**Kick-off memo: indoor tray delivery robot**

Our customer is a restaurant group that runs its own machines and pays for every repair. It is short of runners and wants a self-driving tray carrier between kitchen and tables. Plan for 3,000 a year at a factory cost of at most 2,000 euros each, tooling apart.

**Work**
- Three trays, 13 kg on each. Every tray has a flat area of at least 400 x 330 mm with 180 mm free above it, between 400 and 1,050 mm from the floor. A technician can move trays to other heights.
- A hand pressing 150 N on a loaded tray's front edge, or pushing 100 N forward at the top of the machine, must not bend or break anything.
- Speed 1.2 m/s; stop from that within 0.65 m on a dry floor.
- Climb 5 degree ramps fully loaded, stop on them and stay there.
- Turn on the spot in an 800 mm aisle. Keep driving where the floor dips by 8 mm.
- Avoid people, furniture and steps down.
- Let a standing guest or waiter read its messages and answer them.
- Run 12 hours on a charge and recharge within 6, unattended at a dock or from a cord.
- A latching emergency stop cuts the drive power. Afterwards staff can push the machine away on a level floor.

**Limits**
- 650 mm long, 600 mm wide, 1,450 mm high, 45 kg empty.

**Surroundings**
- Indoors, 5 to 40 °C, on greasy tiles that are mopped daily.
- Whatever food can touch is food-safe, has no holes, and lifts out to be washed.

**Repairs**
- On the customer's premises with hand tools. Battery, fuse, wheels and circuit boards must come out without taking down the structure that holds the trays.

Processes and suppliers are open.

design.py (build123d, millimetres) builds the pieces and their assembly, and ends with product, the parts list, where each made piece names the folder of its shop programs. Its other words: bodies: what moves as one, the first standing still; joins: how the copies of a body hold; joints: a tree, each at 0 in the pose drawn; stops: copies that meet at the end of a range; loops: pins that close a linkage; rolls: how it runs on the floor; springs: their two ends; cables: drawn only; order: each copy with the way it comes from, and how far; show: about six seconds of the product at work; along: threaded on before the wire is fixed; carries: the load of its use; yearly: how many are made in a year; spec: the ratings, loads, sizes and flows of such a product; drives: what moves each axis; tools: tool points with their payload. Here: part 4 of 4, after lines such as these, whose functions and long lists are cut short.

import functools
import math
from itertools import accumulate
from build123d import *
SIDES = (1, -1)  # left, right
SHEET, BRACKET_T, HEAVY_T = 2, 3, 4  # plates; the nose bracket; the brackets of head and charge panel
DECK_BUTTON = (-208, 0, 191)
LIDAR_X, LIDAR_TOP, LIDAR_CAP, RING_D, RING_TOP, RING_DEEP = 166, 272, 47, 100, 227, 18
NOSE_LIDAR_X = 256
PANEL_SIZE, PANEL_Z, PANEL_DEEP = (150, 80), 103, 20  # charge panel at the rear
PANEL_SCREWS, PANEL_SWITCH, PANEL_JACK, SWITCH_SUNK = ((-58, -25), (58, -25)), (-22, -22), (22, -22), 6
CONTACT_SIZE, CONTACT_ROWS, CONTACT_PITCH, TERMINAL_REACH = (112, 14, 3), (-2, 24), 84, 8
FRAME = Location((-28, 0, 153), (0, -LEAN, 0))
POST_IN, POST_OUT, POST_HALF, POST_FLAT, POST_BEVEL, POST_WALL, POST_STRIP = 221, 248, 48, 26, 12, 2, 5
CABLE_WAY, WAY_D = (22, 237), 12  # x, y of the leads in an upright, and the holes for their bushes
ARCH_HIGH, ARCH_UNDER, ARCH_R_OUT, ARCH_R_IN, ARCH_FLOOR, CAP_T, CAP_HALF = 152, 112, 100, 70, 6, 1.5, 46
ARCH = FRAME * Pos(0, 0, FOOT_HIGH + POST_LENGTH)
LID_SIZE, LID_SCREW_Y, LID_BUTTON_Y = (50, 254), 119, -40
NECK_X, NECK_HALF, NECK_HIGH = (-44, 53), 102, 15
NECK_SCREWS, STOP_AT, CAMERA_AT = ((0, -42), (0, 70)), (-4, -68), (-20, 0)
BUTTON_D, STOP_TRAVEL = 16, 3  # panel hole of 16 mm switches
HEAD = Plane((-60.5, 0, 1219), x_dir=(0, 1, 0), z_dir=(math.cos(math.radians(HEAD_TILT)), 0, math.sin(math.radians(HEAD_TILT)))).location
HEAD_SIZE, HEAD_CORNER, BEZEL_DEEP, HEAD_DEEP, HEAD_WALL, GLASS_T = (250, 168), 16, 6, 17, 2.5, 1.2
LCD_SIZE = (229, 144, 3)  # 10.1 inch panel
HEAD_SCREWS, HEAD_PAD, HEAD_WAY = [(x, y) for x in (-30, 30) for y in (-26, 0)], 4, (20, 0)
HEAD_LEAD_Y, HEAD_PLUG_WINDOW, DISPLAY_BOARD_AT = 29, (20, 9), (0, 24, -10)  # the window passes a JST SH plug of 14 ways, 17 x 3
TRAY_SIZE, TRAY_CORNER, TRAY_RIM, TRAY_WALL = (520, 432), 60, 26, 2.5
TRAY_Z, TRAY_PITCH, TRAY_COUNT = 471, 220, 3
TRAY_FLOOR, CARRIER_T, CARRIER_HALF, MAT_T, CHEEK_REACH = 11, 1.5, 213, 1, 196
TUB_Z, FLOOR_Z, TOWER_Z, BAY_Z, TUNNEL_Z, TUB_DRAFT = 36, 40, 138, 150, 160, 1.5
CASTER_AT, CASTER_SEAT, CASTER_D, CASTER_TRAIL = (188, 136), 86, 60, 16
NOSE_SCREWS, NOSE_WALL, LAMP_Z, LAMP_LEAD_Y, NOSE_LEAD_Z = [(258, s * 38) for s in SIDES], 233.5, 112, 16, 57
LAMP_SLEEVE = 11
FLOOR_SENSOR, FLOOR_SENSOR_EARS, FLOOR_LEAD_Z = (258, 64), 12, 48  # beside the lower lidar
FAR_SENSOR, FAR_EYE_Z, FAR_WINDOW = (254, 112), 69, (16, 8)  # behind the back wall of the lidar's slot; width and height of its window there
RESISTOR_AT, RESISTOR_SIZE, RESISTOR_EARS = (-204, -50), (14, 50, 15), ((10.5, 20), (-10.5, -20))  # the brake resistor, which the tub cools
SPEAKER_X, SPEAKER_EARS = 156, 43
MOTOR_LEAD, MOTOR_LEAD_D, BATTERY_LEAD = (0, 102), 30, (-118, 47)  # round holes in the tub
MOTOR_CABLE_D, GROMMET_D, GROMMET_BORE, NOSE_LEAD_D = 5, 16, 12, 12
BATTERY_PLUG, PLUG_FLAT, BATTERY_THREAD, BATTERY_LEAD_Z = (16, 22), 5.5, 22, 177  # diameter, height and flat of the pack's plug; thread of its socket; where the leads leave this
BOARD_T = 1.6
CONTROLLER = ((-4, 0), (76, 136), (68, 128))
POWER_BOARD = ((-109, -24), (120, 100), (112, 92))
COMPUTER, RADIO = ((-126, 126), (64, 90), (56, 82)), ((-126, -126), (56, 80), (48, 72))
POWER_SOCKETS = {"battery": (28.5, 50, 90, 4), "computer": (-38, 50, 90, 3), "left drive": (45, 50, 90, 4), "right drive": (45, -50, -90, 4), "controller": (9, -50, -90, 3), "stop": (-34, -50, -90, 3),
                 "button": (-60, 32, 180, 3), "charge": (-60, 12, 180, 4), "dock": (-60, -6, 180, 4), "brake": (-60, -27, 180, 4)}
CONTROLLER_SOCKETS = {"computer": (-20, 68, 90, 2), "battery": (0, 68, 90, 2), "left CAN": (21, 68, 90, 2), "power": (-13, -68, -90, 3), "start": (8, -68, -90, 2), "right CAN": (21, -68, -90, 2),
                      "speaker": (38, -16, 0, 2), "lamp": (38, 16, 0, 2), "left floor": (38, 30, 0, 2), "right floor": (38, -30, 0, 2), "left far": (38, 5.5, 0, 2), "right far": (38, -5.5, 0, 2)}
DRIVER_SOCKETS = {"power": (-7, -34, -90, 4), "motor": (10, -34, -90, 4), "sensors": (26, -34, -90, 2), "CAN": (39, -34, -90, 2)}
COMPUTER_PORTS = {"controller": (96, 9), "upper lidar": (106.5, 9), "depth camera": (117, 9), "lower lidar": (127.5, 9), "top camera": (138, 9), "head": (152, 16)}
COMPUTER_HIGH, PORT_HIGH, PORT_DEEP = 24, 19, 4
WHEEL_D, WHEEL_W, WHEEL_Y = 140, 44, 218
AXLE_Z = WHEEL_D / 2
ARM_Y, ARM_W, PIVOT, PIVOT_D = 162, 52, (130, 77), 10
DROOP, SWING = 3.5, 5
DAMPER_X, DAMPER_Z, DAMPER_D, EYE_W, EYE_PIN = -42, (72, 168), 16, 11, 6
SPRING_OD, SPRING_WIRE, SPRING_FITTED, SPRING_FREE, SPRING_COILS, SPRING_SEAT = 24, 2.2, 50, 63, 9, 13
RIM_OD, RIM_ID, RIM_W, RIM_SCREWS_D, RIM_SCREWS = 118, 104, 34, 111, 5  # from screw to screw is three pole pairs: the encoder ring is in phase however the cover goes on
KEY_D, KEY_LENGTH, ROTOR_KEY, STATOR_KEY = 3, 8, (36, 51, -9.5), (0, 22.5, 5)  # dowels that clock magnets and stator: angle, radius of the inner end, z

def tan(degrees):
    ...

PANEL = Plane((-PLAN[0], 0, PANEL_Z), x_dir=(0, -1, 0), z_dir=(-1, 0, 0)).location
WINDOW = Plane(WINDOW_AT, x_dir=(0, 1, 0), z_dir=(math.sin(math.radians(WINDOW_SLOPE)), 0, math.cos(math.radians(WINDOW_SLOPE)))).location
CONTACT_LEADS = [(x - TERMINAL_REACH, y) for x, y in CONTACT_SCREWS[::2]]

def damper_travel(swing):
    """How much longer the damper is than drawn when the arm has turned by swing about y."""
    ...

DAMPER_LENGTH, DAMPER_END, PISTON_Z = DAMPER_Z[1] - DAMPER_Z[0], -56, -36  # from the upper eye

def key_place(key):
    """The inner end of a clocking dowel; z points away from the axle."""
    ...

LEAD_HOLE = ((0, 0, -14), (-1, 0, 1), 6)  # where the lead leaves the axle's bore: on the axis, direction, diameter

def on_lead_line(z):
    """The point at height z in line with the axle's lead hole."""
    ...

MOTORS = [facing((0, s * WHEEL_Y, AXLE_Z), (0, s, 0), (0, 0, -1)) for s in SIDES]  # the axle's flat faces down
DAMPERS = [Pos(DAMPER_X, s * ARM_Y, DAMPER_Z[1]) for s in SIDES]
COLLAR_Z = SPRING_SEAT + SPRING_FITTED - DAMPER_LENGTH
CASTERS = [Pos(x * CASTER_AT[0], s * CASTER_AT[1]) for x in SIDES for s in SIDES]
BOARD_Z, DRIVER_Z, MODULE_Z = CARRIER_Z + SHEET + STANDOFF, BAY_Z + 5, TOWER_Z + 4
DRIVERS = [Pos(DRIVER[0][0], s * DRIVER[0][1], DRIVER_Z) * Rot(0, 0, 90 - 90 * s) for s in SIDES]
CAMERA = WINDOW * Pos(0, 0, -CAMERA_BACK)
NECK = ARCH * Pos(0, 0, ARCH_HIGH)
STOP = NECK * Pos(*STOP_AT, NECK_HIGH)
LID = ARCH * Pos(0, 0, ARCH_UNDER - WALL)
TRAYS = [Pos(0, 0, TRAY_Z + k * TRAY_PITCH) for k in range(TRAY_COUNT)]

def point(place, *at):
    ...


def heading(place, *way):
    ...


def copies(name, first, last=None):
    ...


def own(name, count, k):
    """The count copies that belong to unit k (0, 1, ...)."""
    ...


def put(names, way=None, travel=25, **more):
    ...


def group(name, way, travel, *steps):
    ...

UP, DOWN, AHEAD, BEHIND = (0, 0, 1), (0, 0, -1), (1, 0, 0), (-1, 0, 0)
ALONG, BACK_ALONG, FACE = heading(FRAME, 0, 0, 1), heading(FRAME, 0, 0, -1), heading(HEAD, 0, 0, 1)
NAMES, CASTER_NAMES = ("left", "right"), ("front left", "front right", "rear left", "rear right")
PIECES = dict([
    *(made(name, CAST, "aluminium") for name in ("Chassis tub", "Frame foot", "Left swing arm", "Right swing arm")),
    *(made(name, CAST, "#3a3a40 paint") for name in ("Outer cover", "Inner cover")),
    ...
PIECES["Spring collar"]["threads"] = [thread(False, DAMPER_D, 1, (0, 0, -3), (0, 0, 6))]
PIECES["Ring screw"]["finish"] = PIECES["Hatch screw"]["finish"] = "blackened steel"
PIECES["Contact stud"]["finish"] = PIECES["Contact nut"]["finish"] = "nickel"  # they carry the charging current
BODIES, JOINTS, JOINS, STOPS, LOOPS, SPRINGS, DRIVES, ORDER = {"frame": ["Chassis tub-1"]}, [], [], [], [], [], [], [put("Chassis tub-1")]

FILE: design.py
for k, (side, s) in enumerate(zip(NAMES, SIDES)):
    n, out, inward, y = k + 1, (0, s, 0), (0, -s, 0), s * ARM_Y
    each, arm_copy = lambda *names: [f"{name}-{n}" for name in names], f"{side.title()} swing arm-1"
    inner_rings, outer_rings, o_rings, bushes = (own(name, 2, k) for name in ("Bearing inner ring", "Bearing outer ring", "Cover O-ring", "Pivot bush"))
    BODIES[f"{side} arm"] = [arm_copy] + each("Axle", "Stator carrier", "Stator", "Stator dowel", "Sensor board", "Clamp plate", "Damper pin", "Damper clip", "Lead seal", "Caster stem", "Caster nut")
    BODIES[f"{side} arm"] += inner_rings + bushes + own("Sensor washer", 2, k) + own("Sensor screw", 2, k) + own("Clamp screw", 2, k)
    BODIES[f"{side} wheel"] = each("Rim", "Rotor magnets", "Rotor dowel", "Tyre", "Outer cover", "Inner cover", "Axle seal", "Encoder ring") + outer_rings + o_rings + own("Cover screw", 2 * RIM_SCREWS, k)
    BODIES[f"{side} damper"], BODIES[f"{side} rod"] = each("Damper body", "Spring collar", "Collar screw"), each("Damper rod", "Bump rubber", "Spring")
    JOINTS += [
        {"name": f"{side} suspension", "type": "hinge", "on": "frame", "moves": f"{side} arm", "at": [PIVOT[0], y, PIVOT[1]], "axis": [0, 1, 0], "range": [-DROOP, SWING], "holds_by": "load"},  # the floor holds wheel and caster up against the spring
        {"name": f"{side} wheel", "type": "hinge", "on": f"{side} arm", "moves": f"{side} wheel", "at": [0, s * WHEEL_Y, AXLE_Z], "axis": [0, 1, 0]},
        {"name": f"{side} damper eye", "type": "hinge", "on": "frame", "moves": f"{side} damper", "at": [DAMPER_X, y, DAMPER_Z[1]], "axis": [0, 1, 0]},
        {"name": f"{side} damper stroke", "type": "slide", "on": f"{side} damper", "moves": f"{side} rod", "at": [DAMPER_X, y, DAMPER_Z[1] + DAMPER_END], "axis": [0, 0, -1], "range": [damper_travel(SWING), damper_travel(-DROOP)]}]
    LOOPS.append({"between": [f"{side} rod", f"{side} arm"], "at": [DAMPER_X, y, DAMPER_Z[0]], "axis": [0, 1, 0]})
    STOPS += [{"joint": f"{side} suspension", "at": -DROOP, "between": each("Damper rod", "Damper body")}, {"joint": f"{side} suspension", "at": SWING, "between": each("Bump rubber", "Damper body")}]
    SPRINGS.append({"copy": f"Spring-{n}", "from": [f"{side} damper", point(DAMPERS[k], 0, 0, COLLAR_Z)], "to": [f"{side} rod", point(DAMPERS[k], 0, 0, COLLAR_Z - SPRING_FITTED)]})
    DRIVES.append({"joint": f"{side} wheel", "by": each("Stator", "Rotor magnets"), "rated": 4, "peak": 9, "speed": 982, "brake": False})  # direct drive: 1.2 m/s on the 140 tyre
    JOINS += [[*each("Stator carrier", "Axle"), "press"], [*each("Axle seal", "Inner cover"), "press"], [*each("Lead seal", "Axle"), "press"], *([bush, arm_copy, "press"] for bush in bushes)]
    JOINS += [[ring_copy, cover, "press"] for ring_copy, cover in zip(outer_rings, each("Outer cover", "Inner cover"))]
    JOINS += [[*each("Stator dowel", "Stator carrier"), "press"], [*each("Rotor dowel", "Rim"), "press"], [*each("Tyre", "Rim"), "overmould"]]
    JOINS += [[*each(*pair), "glue"] for pair in (("Stator", "Stator carrier"), ("Rotor magnets", "Rim"), ("Encoder ring", "Inner cover"))]
    # The rotor goes on with its inner cover, whose bearing rides on the axle and keeps the magnets off the stator. The seal goes in last, over a sleeve.
    rotor = group(
        f"{side} rotor", inward, 105, put(f"Rim-{n}"), put(f"Rotor dowel-{n}", heading(MOTORS[k] * key_place(ROTOR_KEY), 0, 0, 1), 10), put(f"Tyre-{n}", in_place="poured"), put(f"Rotor magnets-{n}", out, 35),
        group(f"{side} inner cover", inward, 20, put(f"Inner cover-{n}"), put([inner_rings[1], outer_rings[1]], out, 15), put(o_rings[1], out, 8), put(f"Encoder ring-{n}", out, 10)),
        put(own("Cover screw", RIM_SCREWS, 2 * k + 1), inward, 12))
    motor = group(
        f"{side} motor", DOWN, 30, put(f"Axle-{n}"), put(f"Stator carrier-{n}", out), put(f"Stator dowel-{n}", heading(MOTORS[k] * key_place(STATOR_KEY), 0, 0, 1), 10), put(f"Stator-{n}", inward, 105),
        put(own("Sensor washer", 2, k), inward, 10), put(f"Sensor board-{n}", inward, 80), put(own("Sensor screw", 2, k), inward, 10), put(f"Lead seal-{n}", inward, 12), rotor,
        group(f"{side} outer cover", out, 20, put(f"Outer cover-{n}"), put([inner_rings[0], outer_rings[0]], inward, 15), put(o_rings[0], inward, 8)), put(own("Cover screw", RIM_SCREWS, 2 * k), out, 12),
        put(f"Axle seal-{n}", inward, 70))
    strut = group(f"{side} strut", UP, 20, put(each("Damper body", "Damper rod", "Bump rubber")), put(f"Spring-{n}", UP, 95), put(f"Spring collar-{n}", UP, 45), put(f"Collar screw-{n}", AHEAD, 8))
    ORDER += group(
        f"{side} drive", DOWN, 150, put(arm_copy), put(bushes[0], (0, 1, 0), 10), put(bushes[1], (0, -1, 0), 10), strut, put(f"Damper pin-{n}", inward, 32), put(f"Damper clip-{n}", DOWN, 15),
        motor, put(f"Clamp plate-{n}", DOWN), put(own("Clamp screw", 2, k), DOWN), put(each("Caster stem", "Caster fork", "Caster wheel"), DOWN, 40), put(f"Caster nut-{n}", UP))
    ORDER += [put(f"Pivot pin-{n}", inward, 76), put(f"Pivot clip-{n}", UP, 90), put(f"Damper pin-{n + 2}", inward, 32), put(f"Damper clip-{n + 2}", UP)]
for k, name in enumerate(CASTER_NAMES):
    n, on = k + 1, f"{NAMES[k]} arm" if k < len(NAMES) else "frame"
    BODIES[f"{name} fork"], BODIES[f"{name} caster"] = [f"Caster fork-{n}"], [f"Caster wheel-{n}"]
    JOINTS += [{"name": f"{name} swivel", "type": "hinge", "on": on, "moves": f"{name} fork", "at": point(CASTERS[k], 0, 0, CASTER_SEAT - 10), "axis": [0, 0, 1]},
               {"name": f"{name} caster", "type": "hinge", "on": f"{name} fork", "moves": f"{name} caster", "at": point(CASTERS[k], -CASTER_TRAIL, 0, CASTER_D / 2), "axis": [0, 1, 0]}]
    if on == "frame":
        ORDER.append(put([f"Caster stem-{n}", f"Caster fork-{n}", f"Caster wheel-{n}"], DOWN, 80))
BODIES["stop knob"] = ["Stop knob-1"]
JOINTS.append({"name": "stop button", "type": "slide", "on": "frame", "moves": "stop knob", "at": point(STOP, 0, 0, 0), "axis": BACK_ALONG, "range": [0, STOP_TRAVEL], "holds_by": ["Stop knob-1", "Stop switch-1"]})  # it latches, and a twist frees it
STOPS += [{"joint": "stop button", "at": at, "between": ["Stop knob-1", "Stop switch-1"]} for at in (0, STOP_TRAVEL)]

JOINS += [[name, "Board carrier-1", "press"] for name in copies("Standoff", 1, 8)]
JOINS += [[name, f"{side.title()} upright-1", "press"] for k, side in enumerate(NAMES) for name in own("Arch dowel", 2, k)]
JOINS += [[name, part, "snap"] for name, part in zip(copies("Cable bush", 1, 4), ("Frame foot-1", "Frame foot-2", "Arch-1", "Arch-1"))] + [[name, "Chassis tub-1", "snap"] for name in copies("Grommet", 1, 2) + copies("Deck grommet", 1, 4)]
JOINS += [[name, "Panel bracket-1", "snap"] for name in copies("Lead grommet", 1, 4)]
JOINS += [["Lead grommet-5", "Head bracket-1", "snap"], ["Nose grommet-1", "Nose bracket-1", "snap"]]
JOINS += [["Main switch-1", "Charge panel-1", "snap"], ["Camera window-1", "Deck-1", "glue"], ["Top camera-1", "Neck-1", "glue"],
          ["Touch display-1", "Bezel-1", "glue"], *([name, "Arch cap-1", "glue"] for name in copies("Cap hook", 1, 2))]
JOINS += [[name, "Deck-1", "press"] for name in copies("Deck insert", 1, 4)] + [[name, f"Charge contact-{k + 1}", "press"] for k in range(2) for name in own("Contact stud", 2, k)]
for n in range(1, TRAY_COUNT + 1):
    JOINS += [[f"Tray carrier-{n}", name, "glue"] for name in (f"Tray pan-{n}", *own("Tray rail", 2, n - 1))]  # elastic adhesive on the ribs: pan and carrier bear as one sandwich
    JOINS += [[f"Tray liner-{n}", f"Tray carrier-{n}", "rests"], [f"Tray mat-{n}", f"Tray liner-{n}", "rests"]]

ORDER += [
    put(copies("Caster nut", 3, 4), UP, 60), put(copies("Grommet", 1, 2) + copies("Deck grommet", 1, 4), UP, 10), put("Battery socket-1", DOWN, 150), put("Battery socket nut-1", UP),
    *group("battery", DOWN, 140, put("Base plate-1"), put("Battery-1", UP), put(copies("Battery screw", 1, 4), DOWN)), put(copies("Plate screw", 1, 6), DOWN),
    put("Speaker-1", UP, 130), put(copies("Speaker screw", 1, 2), UP),
    *group("nose bracket", UP, 110, put("Nose bracket-1"), put("Nose grommet-1", AHEAD, 10)), put("Panel bracket-1", UP, 110), put(copies("Bracket screw", 1, 4), UP), put(copies("Lead grommet", 1, 4), BEHIND, 10),
    put("Lower lidar-1", UP, 110), put(copies("Lower lidar screw", 1, 2), UP), put(copies("Floor sensor", 1, 2) + copies("Far floor sensor", 1, 2), UP, 110), put(copies("Floor sensor screw", 1, 8), UP),
    put("Brake resistor-1", UP), put(copies("Resistor screw", 1, 2), UP),
    put("Band-1", UP, 160), put(copies("Band screw", 1, 8), UP), put("Nose lamp-1", AHEAD, 50), put(copies("Lamp screw", 1, 2), AHEAD),
    *group("depth camera", UP, 40, put("Camera frame-1"), put("Depth camera-1", heading(WINDOW, 0, 0, 1)), put(copies("Camera screw", 1, 2), heading(WINDOW, 0, 0, -1), 8)), put(copies("Camera frame screw", 1, 2), UP),
    *group("board carrier", UP, 30, put("Board carrier-1"), put(copies("Standoff", 1, 8), DOWN, 12)), put(copies("Carrier screw", 1, 4), UP),
    put(["Controller board-1", "Power board-1", "Motor driver-1", "Motor driver-2", "Computer-1", "Radio module-1"], UP, 40), put(copies("Board screw", 1, 24), UP),
    *group("upper lidar", UP, 30, put("Lidar stand-1"), put("Upper lidar-1", UP), put(copies("Upper lidar screw", 1, 4), DOWN)), put(copies("Stand screw", 1, 4), UP)]
for k, side in enumerate(NAMES):
    ORDER += group(f"{side} leg", ALONG, 40, put(f"Frame foot-{k + 1}"), put(f"Cable bush-{k + 1}", ALONG, 10), put(f"{side.title()} upright-1", ALONG), put(own("Upright screw", 4, k), BACK_ALONG, 40), put(own("Arch dowel", 2, k), ALONG))
ORDER += [
    put(copies("Foot bolt", 1, 8), ALONG), put("Shell-1", ALONG, 1050), put(copies("Shell screw", 1, 4), UP),
    *group("charge panel", BEHIND, 30, put("Charge panel-1"), put(["Main switch-1", "Charge socket-1"], BEHIND, 30),
           *(group(f"contact {k + 1}", BEHIND, 15, put(f"Charge contact-{k + 1}"), put(own("Contact stud", 2, k), BEHIND, 15)) for k in range(2)),
           put(copies("Contact washer", 1, 4), AHEAD), put(copies("Contact nut", 1, 4) + ["Socket nut-1"], AHEAD), put(copies("Contact terminal", 1, 2), AHEAD), put(copies("Contact nut", 5, 6), AHEAD)), put(copies("Panel screw", 1, 2), BEHIND, 30),
    *group("deck", ALONG, 960, put("Deck-1"), put(copies("Deck insert", 1, 4), UP), put("Camera window-1", heading(WINDOW, 0, 0, 1)), put("Power button-1", UP), put("Button nut-1", DOWN, 50)), put(copies("Deck screw", 1, 2), UP),
    put("Service hatch-1", UP), put(copies("Hatch screw", 1, 4), UP), put("Lidar ring-1", UP, 70), put(copies("Ring screw", 1, 4), UP),
    put("Arch-1", ALONG), put(copies("Arch screw", 1, 4) + copies("Cable bush", 3, 4), ALONG, 170), *group("arch cap", ALONG, 160, put("Arch cap-1"), put(copies("Cap hook", 1, 2), BACK_ALONG, 45)),
    put("Head bracket-1", ALONG, 50), put(copies("Head bracket screw", 1, 4) + ["Lead grommet-5"], ALONG),
    *group("neck", ALONG, 30, put("Neck-1"), put(["Stop switch-1", "Stop knob-1"], ALONG, 35), put("Button nut-2", BACK_ALONG, 35), put("Top camera-1", ALONG)), put(copies("Neck screw", 1, 2), BACK_ALONG, 55),
    *group("arch lid", BACK_ALONG, 25, put("Arch lid-1"), put("Start button-1", BACK_ALONG), put("Button nut-3", ALONG)), put(copies("Lid screw", 1, 2), BACK_ALONG),
    put("Head shell-1", FACE), put(copies("Head screw", 1, 4), FACE), put("Display board-1", FACE), put(copies("Display board screw", 1, 4), FACE),
    *group("screen", FACE, 25, put("Bezel-1"), put("Touch display-1", FACE)), put(copies("Bezel screw", 1, 6), heading(HEAD, 0, 0, -1), 10)]
for k in range(TRAY_COUNT):
    for i, (side, s) in enumerate(zip(NAMES, SIDES)):
        ORDER += [put(f"{side.title()} tray hanger-{k + 1}", (0, -s, 0)), put(own("Hanger screw", 3, 2 * k + i), (0, -s, 0))]
    carrier_group = group(f"carrier {k + 1}", UP, 60, put(f"Tray carrier-{k + 1}"), put(own("Tray rail", 2, k), DOWN), put(own("Rail screw", 4, k), UP, 60))
    ORDER += group(f"tray {k + 1}", AHEAD, 300, put(f"Tray pan-{k + 1}"), carrier_group, put(own("Pan screw", 4, k), DOWN), put(f"Tray liner-{k + 1}", UP, 55), put(f"Tray mat-{k + 1}", UP, 55))
    ORDER.append(put(own("Tray screw", 4, k), DOWN))

# The electrics.
# Rails: PACK 25.6 V from the battery, 30 A fuse; the main switch at the rear works the pack's own on-off input, so it leaves every lead dead. AUX: PACK behind a 5 A fuse.
#   DRIVE: PACK behind two switches in series, a transistor pair and relay K1; 6.7 A rated and 15 A peak to each motor driver. K1 closes without current, then the transistors charge the 1100 uF at 2 A.
#   12 V 3 A (computer, which feeds the lidars, cameras, radio and display) and 5 V 2 A (controller, floor sensors, speaker, lamp) from two converters on AUX.
#   The power button starts both converters; the controller holds them on, and lets go after a long press or at low charge, once the computer has halted and the robot stands level. Standby takes 0.3 W.
#   Each driver makes 12 V for its gates from AUX at all times, and 3.3 V for its microcontroller and the motor's sensor board while the controller is awake.
#   Socket and contacts charge PACK at 29.2 V, 5 A, each through a 7 A fuse and a diode. The controller reads both inlets, and the pack's gauge and temperature by CAN; a cord in the socket locks DRIVE off.
#   Braking returns up to 89 W and 27 J. If the pack takes no charge, a chopper on DRIVE holds 31 to 32.2 V with the brake resistor, 125 W while on. The drivers read the voltage too; capacitors are for 50 V, converters for 60.
# Hub motors: motor driver, by a lead of three phases (1 mm2, PTFE) and five screened sensor cores through the hollow axle. A shunt in each leg reads the current both ways. Drivers: CAN from the controller board.
#   A bridge is off unless its microcontroller enables it. Without power, in standby or after a reset, a closed relay joins the windings through three resistors:
#   at most 5.5 A, and 1.4 m/s2 when loaded. Against these, 0.3 m/s takes a push of 24 N.
# Encoders: three linear Hall sensors on each sensor board, in the same leads. They give the absolute electrical angle at rest, and some 6000 steps a turn.
# Stop button: one closed contact carries the coil current of K1, the other the transistors' gate current, so either cuts DRIVE by hardware. It also clears a latch, which the controller sets again only at the start button.
#   The controller reads the button and the voltage behind each switch, and tries both switches before every start.
#   The drivers see the button too, and brake at 1.4 m/s2 (3.7 N m each when loaded), back into the pack through diodes: from 1.2 m/s in 0.5 m. On a level floor they then coast, so the robot can be wheeled away.
#   Where it leans, the controller turns on the holding rail, 3.3 V 5 A, which is too low to drive faster than 0.3 m/s. Loaded on a 5 degree ramp the motors must hold 51 N (66 less the rolling drag), and take 3 A from it.
#   There is no friction brake: with a dead pack the resistors let the loaded robot down that ramp at 0.65 m/s.
# Lidars, depth camera, top camera, radio, display: USB, serial and LVDS leads from the computer. Speaker, lamp, start button, floor sensors: controller board. Power button: power board. There is no fan.
#   The far floor sensors watch the floor 650 ahead of the front casters and 320 to each side; a stop from 1.2 m/s takes 575 with their delay. The near ones see 190 ahead.
#   On ramps, and where the far ones get no echo, the speed is held to 0.5 m/s.
def lead(d, *path, moving=None, colour="black"):
    """A cable along straight runs with bends of 3.4 diameters; moving is (body, how many corners of the path belong to it)."""
    path, through = [Vector(*p) for p in path], []
    mark = lambda k, at, way: through.append([moving[0] if moving and k < moving[1] else "frame", [round(v, 2) for v in at], [round(v, 4) for v in way]])
    ways = [(b - a).normalized() for a, b in zip(path, path[1:])]
    mark(0, path[0], ways[0])
    for k, (at, a, b) in enumerate(zip(path[1:], ways, ways[1:]), 1):
        reach = 3.4 * d * tan(a.get_angle(b) / 2)
        for spot, way in ((at - a * reach, a), (at + b * reach, b)):
            if (spot - Vector(*through[-1][1])).dot(way) > 1.5 and (path[-1] - spot).length > 1.5:
                mark(k, spot, way)
    mark(len(path), path[-1], ways[-1])
    return {"d": d, "finish": f"{colour} rubber", "through": through}


def plug(place, sockets, name, out):
    """From inside a board's socket straight outward."""
    x, y, angle, high = sockets[name]
    return [point(place * Pos(x, y, BOARD_T + high) * Rot(0, 0, angle), k, 0, 0) for k in (-2 * high, out)]


def climb(s, x):
    """Through a foot, up its upright and round the corner of the arch."""
    y, bend = CABLE_WAY[1], ARCH_UNDER + 21
    return [point(FRAME, x, s * y, FOOT_RUN), point(ARCH, x, s * y, bend - 56), point(ARCH, x, s * (y - 56), bend)]


at_power = lambda name, out=22: plug(Pos(*POWER_BOARD[0], BOARD_Z), POWER_SOCKETS, name, out)
at_controller = lambda name, out=14: plug(Pos(*CONTROLLER[0], BOARD_Z), CONTROLLER_SOCKETS, name, out)
at_driver = lambda k, name, out=22: plug(DRIVERS[k], DRIVER_SOCKETS, name, out)
THICK_X, THIN_X, FOOT_RUN = CABLE_WAY[0] - 1.6, CABLE_WAY[0] + 2.1, 5.5  # two leads side by side in each upright, and their height in its foot
COMPUTER_FACE, PORT_Z = COMPUTER[0][0] + COMPUTER[1][0] / 2, MODULE_Z + PORT_HIGH
at_computer = lambda name, out=16: [(COMPUTER_FACE + k, COMPUTER_PORTS[name][0], PORT_Z) for k in (-PORT_DEEP, out)]
at_battery = lambda angle, out: [point(Pos(*BATTERY_LEAD, BATTERY_LEAD_Z) * Rot(0, 0, angle), k, 0, 0) for k in (BATTERY_THREAD / 2 - 1, out)]
CABLES = [
    lead(6, *at_battery(106, 40), *at_power("battery", 59)[::-1], colour="red"),
    lead(3, *at_battery(40, 30), (-60, 86, 186), *at_controller("battery", 24)[::-1], colour="blue"),
    lead(4, *at_power("computer", 40), (-147, 84, 158), (-147, 90, 158), colour="red"),
    lead(5, *at_power("controller", 26), *at_controller("power", 32)[::-1], colour="red"),
    lead(3, *at_computer("controller"), (-50, 96, 175), *at_controller("computer", 28)[::-1]),
    lead(3, (-158, 102, 155), (-194, 102, 158), (-194, -102, 158), (-154, -102, 150)),
    lead(3, *at_computer("upper lidar"), (-40, 101, 192), (20, 0, 199), (LIDAR_X - 34, 0, 199)),
    lead(3, *at_computer("depth camera"), (-36, 112, 170), (30, 125, 168), (110, 76, 172), (196, 70, 172), (point(CAMERA, 0, 0, 9)[0], 70, point(CAMERA, 0, 0, 9)[2]), point(CAMERA, 46, 0, 9)),
    lead(3, *at_computer("lower lidar"), (-36, 117, 166), (30, 122, 163), (110, 70, 156), (205, 68, 156), (207, 0, 148), (207, 0, NOSE_LEAD_Z), (NOSE_LIDAR_X - 16, 0, NOSE_LEAD_Z)),
    *(lead(2.5, *at_controller(f"{side} floor", 66), (214, s * 56, 150), (214, s * FLOOR_SENSOR[1], FLOOR_LEAD_Z), (FLOOR_SENSOR[0] - 10, s * FLOOR_SENSOR[1], FLOOR_LEAD_Z)) for side, s in zip(NAMES, SIDES)),
    lead(3, *at_controller("speaker", 56), (104, -16, 125), (SPEAKER_X - 36, -16, 125)),
    lead(2.5, *at_controller("lamp", 70), (216, LAMP_LEAD_Y, 150), (216, LAMP_LEAD_Y, LAMP_Z), (NOSE_WALL + BRACKET_T - LAMP_SLEEVE + 1, LAMP_LEAD_Y, LAMP_Z)),

    *(lead(2.5, *at_controller(f"{side} far", 96), (170, s * 44, 164), (218, s * 103, 154), (FAR_SENSOR[0], s * 103, 154), (FAR_SENSOR[0], s * FAR_SENSOR[1], 110), (FAR_SENSOR[0], s * FAR_SENSOR[1], FAR_EYE_Z + 5)) for side, s in zip(NAMES, SIDES)),
    lead(2.5, (*DECK_BUTTON[:2], DECK_BUTTON[2] - 18), (DECK_BUTTON[0], 0, 160), (-219, 22, 141), (-219, 108, 141), (-199, 108, 141), (-199, 8, 146), (-197, 8, 175.6), at_power("button")[0]),  # its loop lets the deck rise 240
    *(lead(2.5, *[(px, py + s * 2.5, pz) for px, py, pz in at_power("brake", 16)], *((RESISTOR_AT[0], RESISTOR_AT[1] + s * y, TOWER_Z + z) for y, z in ((44, 26), (44, RESISTOR_SIZE[2] / 2), (31, RESISTOR_SIZE[2] / 2))), colour="white") for s in SIDES),
    lead(3, point(PANEL, *PANEL_SWITCH, -SWITCH_SUNK - 17), point(PANEL, *PANEL_SWITCH, -45), (-240, 30, 160), (-205, 47, 172), (-160, 47, 182), *at_battery(180, 24)[::-1]),
    lead(4, point(PANEL, *PANEL_JACK, -13), point(PANEL, *PANEL_JACK, -43), (-240, -22, 160), *at_power("charge", 40)[::-1], colour="red"),
    *(lead(3, point(PANEL, x, y, -13.4), (-240, -x, PANEL_Z + y), (-238, -36 - y / 5, 160), *[(px, py + way * 2.5, pz) for px, py, pz in at_power("dock", 40)[::-1]], colour=colour)
      for (x, y), way, colour in zip(CONTACT_LEADS, SIDES, ("black", "red"))),
    lead(4, *at_computer("head", 8), (-64, 135, 164), (-20, 126, 160), point(FRAME, THICK_X, 150, FOOT_RUN), *climb(1, THICK_X), point(ARCH, HEAD_WAY[0] - 2.3, 0, ARCH_UNDER + 21), point(NECK, HEAD_WAY[0] - 2.3, 0, 9.5), point(HEAD, 0, HEAD_LEAD_Y, -24), point(HEAD, 0, HEAD_LEAD_Y, DISPLAY_BOARD_AT[2] - 4)),
    lead(3, *at_computer("top camera", 8), (-60, 128, 160), (-12, 121, 160), point(FRAME, THIN_X, 146, FOOT_RUN), *climb(1, THIN_X), point(ARCH, -20, 60, ARCH_UNDER + 21), point(ARCH, *CAMERA_AT, ARCH_UNDER + 21), point(NECK, *CAMERA_AT, NECK_HIGH - 13)),
    lead(3, *at_power("stop", 30), (-40, -120, 168), point(FRAME, THICK_X, -140, FOOT_RUN), *climb(-1, THICK_X), point(ARCH, STOP_AT[0], -120, ARCH_HIGH - 11), point(STOP, 0, -7.5, -26)),
    lead(2.5, *at_controller("start", 40), point(FRAME, THIN_X, -146, FOOT_RUN), *climb(-1, THIN_X), point(ARCH, 16, -120, ARCH_UNDER + 12), point(ARCH, 16, -66, ARCH_UNDER + 12), point(LID, 3, LID_BUTTON_Y - 5, 15)),
    lead(0.4, point(HEAD, 0, DISPLAY_BOARD_AT[1] - 33, -7.4), point(HEAD, 0, -30, -7.4), point(HEAD, 0, -45, -GLASS_T - LCD_SIZE[2]), colour="orange")]
for k, (side, s) in enumerate(zip(NAMES, SIDES)):
    split = point(MOTORS[k], *on_lead_line(-4))  # where the motor lead's jacket ends
    CABLES += [
        lead(3.4, split, point(MOTORS[k], *on_lead_line(12.5)), point(MOTORS[k], -35, 0, 12.5), moving=(f"{side} arm", 4), colour="yellow"),  # phases, through the carrier to the winding
        lead(0.8, split, point(MOTORS[k], *on_lead_line(-1.5)), point(MOTORS[k], -18, 0, -9), point(MOTORS[k], -25, 0, -9), moving=(f"{side} arm", 5), colour="blue"),  # sensor cores, side by side
        lead(2.4, *at_driver(k, "motor", 18), *at_driver(k, "sensors", 18)[::-1], colour="blue"),  # the sensor cores leave the jacket at the motor's plug
        lead(MOTOR_CABLE_D, split, point(MOTORS[k], *LEAD_HOLE[0]), (0, s * 112, AXLE_Z), (-14, s * 92, 108), (0, s * MOTOR_LEAD[1], 138), (0, s * MOTOR_LEAD[1], 176), (48, s * 100, 176),
             *at_driver(k, "motor", 34)[::-1], moving=(f"{side} arm", 3), colour="orange"),
        lead(5, *at_power(f"{side} drive", 62 if s > 0 else 20), (30, s * 88, 184), *at_driver(k, "power", 44)[::-1], colour="red"),
        lead(3, *at_controller(f"{side} CAN"), (44, s * 84, 168), *at_driver(k, "CAN", 30)[::-1], colour="blue")]

product = {
    "name": "PuduBot 2 tray delivery robot", "yearly": 3000,
    "pieces": PIECES, "bodies": BODIES, "joins": JOINS, "joints": JOINTS, "stops": STOPS, "loops": LOOPS, "springs": SPRINGS, "drives": DRIVES, "cables": CABLES, "order": ORDER,
    "rolls": {"along": [1, 0, 0], "wheels": [[f"{side} wheel", f"Tyre-{k + 1}"] for k, side in enumerate(NAMES)] + [[f"{name} caster", f"Caster wheel-{k + 1}"] for k, name in enumerate(CASTER_NAMES)]},
    "tools": [{"on": f"Tray carrier-{k + 1}", "at": point(p, 0, 0, TRAY_FLOOR + CARRIER_T), "payload_kg": 13} for k, p in enumerate(TRAYS)],
    "carries": [{"on": [f"Tray carrier-{k + 1}"], "newtons": 130} for k in range(TRAY_COUNT)],
    "show": [
        {"move": {"roll": 700}, "seconds": 2},
        {"move": {"roll": 800, "left suspension": 4, "right suspension": 3}, "seconds": 0.5},
        {"move": {"roll": 900, "left suspension": 0, "right suspension": 0}, "seconds": 0.5},
        {"light": True, "seconds": 0.5},
        {"move": {"roll": 800, **{f"{name} swivel": 180 for name in CASTER_NAMES}}, "seconds": 0.7},
        {"move": {"roll": 0}, "seconds": 2},
        {"move": {"stop button": STOP_TRAVEL}, "seconds": 0.3}],
    "spec": {"size": [580, 535, 1290], "grams": 39000, "volts": 25.6, "watts": 40, "run_hours": 12,
             # 100 N at the head rolls or tips the loaded robot; a hand on the edge of a tray; the dock; a motor's peak
             "loads": [*({"on": "Head shell-1", "newtons": 100, "way": heading(HEAD, 0, 0, -1), "at": point(HEAD, 0, s * (HEAD_SIZE[1] / 2 - 2), -BEZEL_DEEP)} for s in SIDES),  # the bezel lies on its rim
                       {"on": "Arch-1", "newtons": 100, "way": list(AHEAD), "at": point(ARCH, -POST_HALF, 0, ARCH_UNDER + 25)},
                       {"on": "Tray carrier-3", "newtons": 150, "way": list(DOWN), "at": point(TRAYS[2], TRAY_SIZE[0] / 2 - 20, 0, TRAY_FLOOR + CARRIER_T)},
                       {"on": "Charge contact-2", "newtons": 150, "way": list(AHEAD), "at": point(PANEL, 0, CONTACT_ROWS[1], CONTACT_SIZE[2])}, {"joint": "left wheel", "newton_metres": 9}]}}
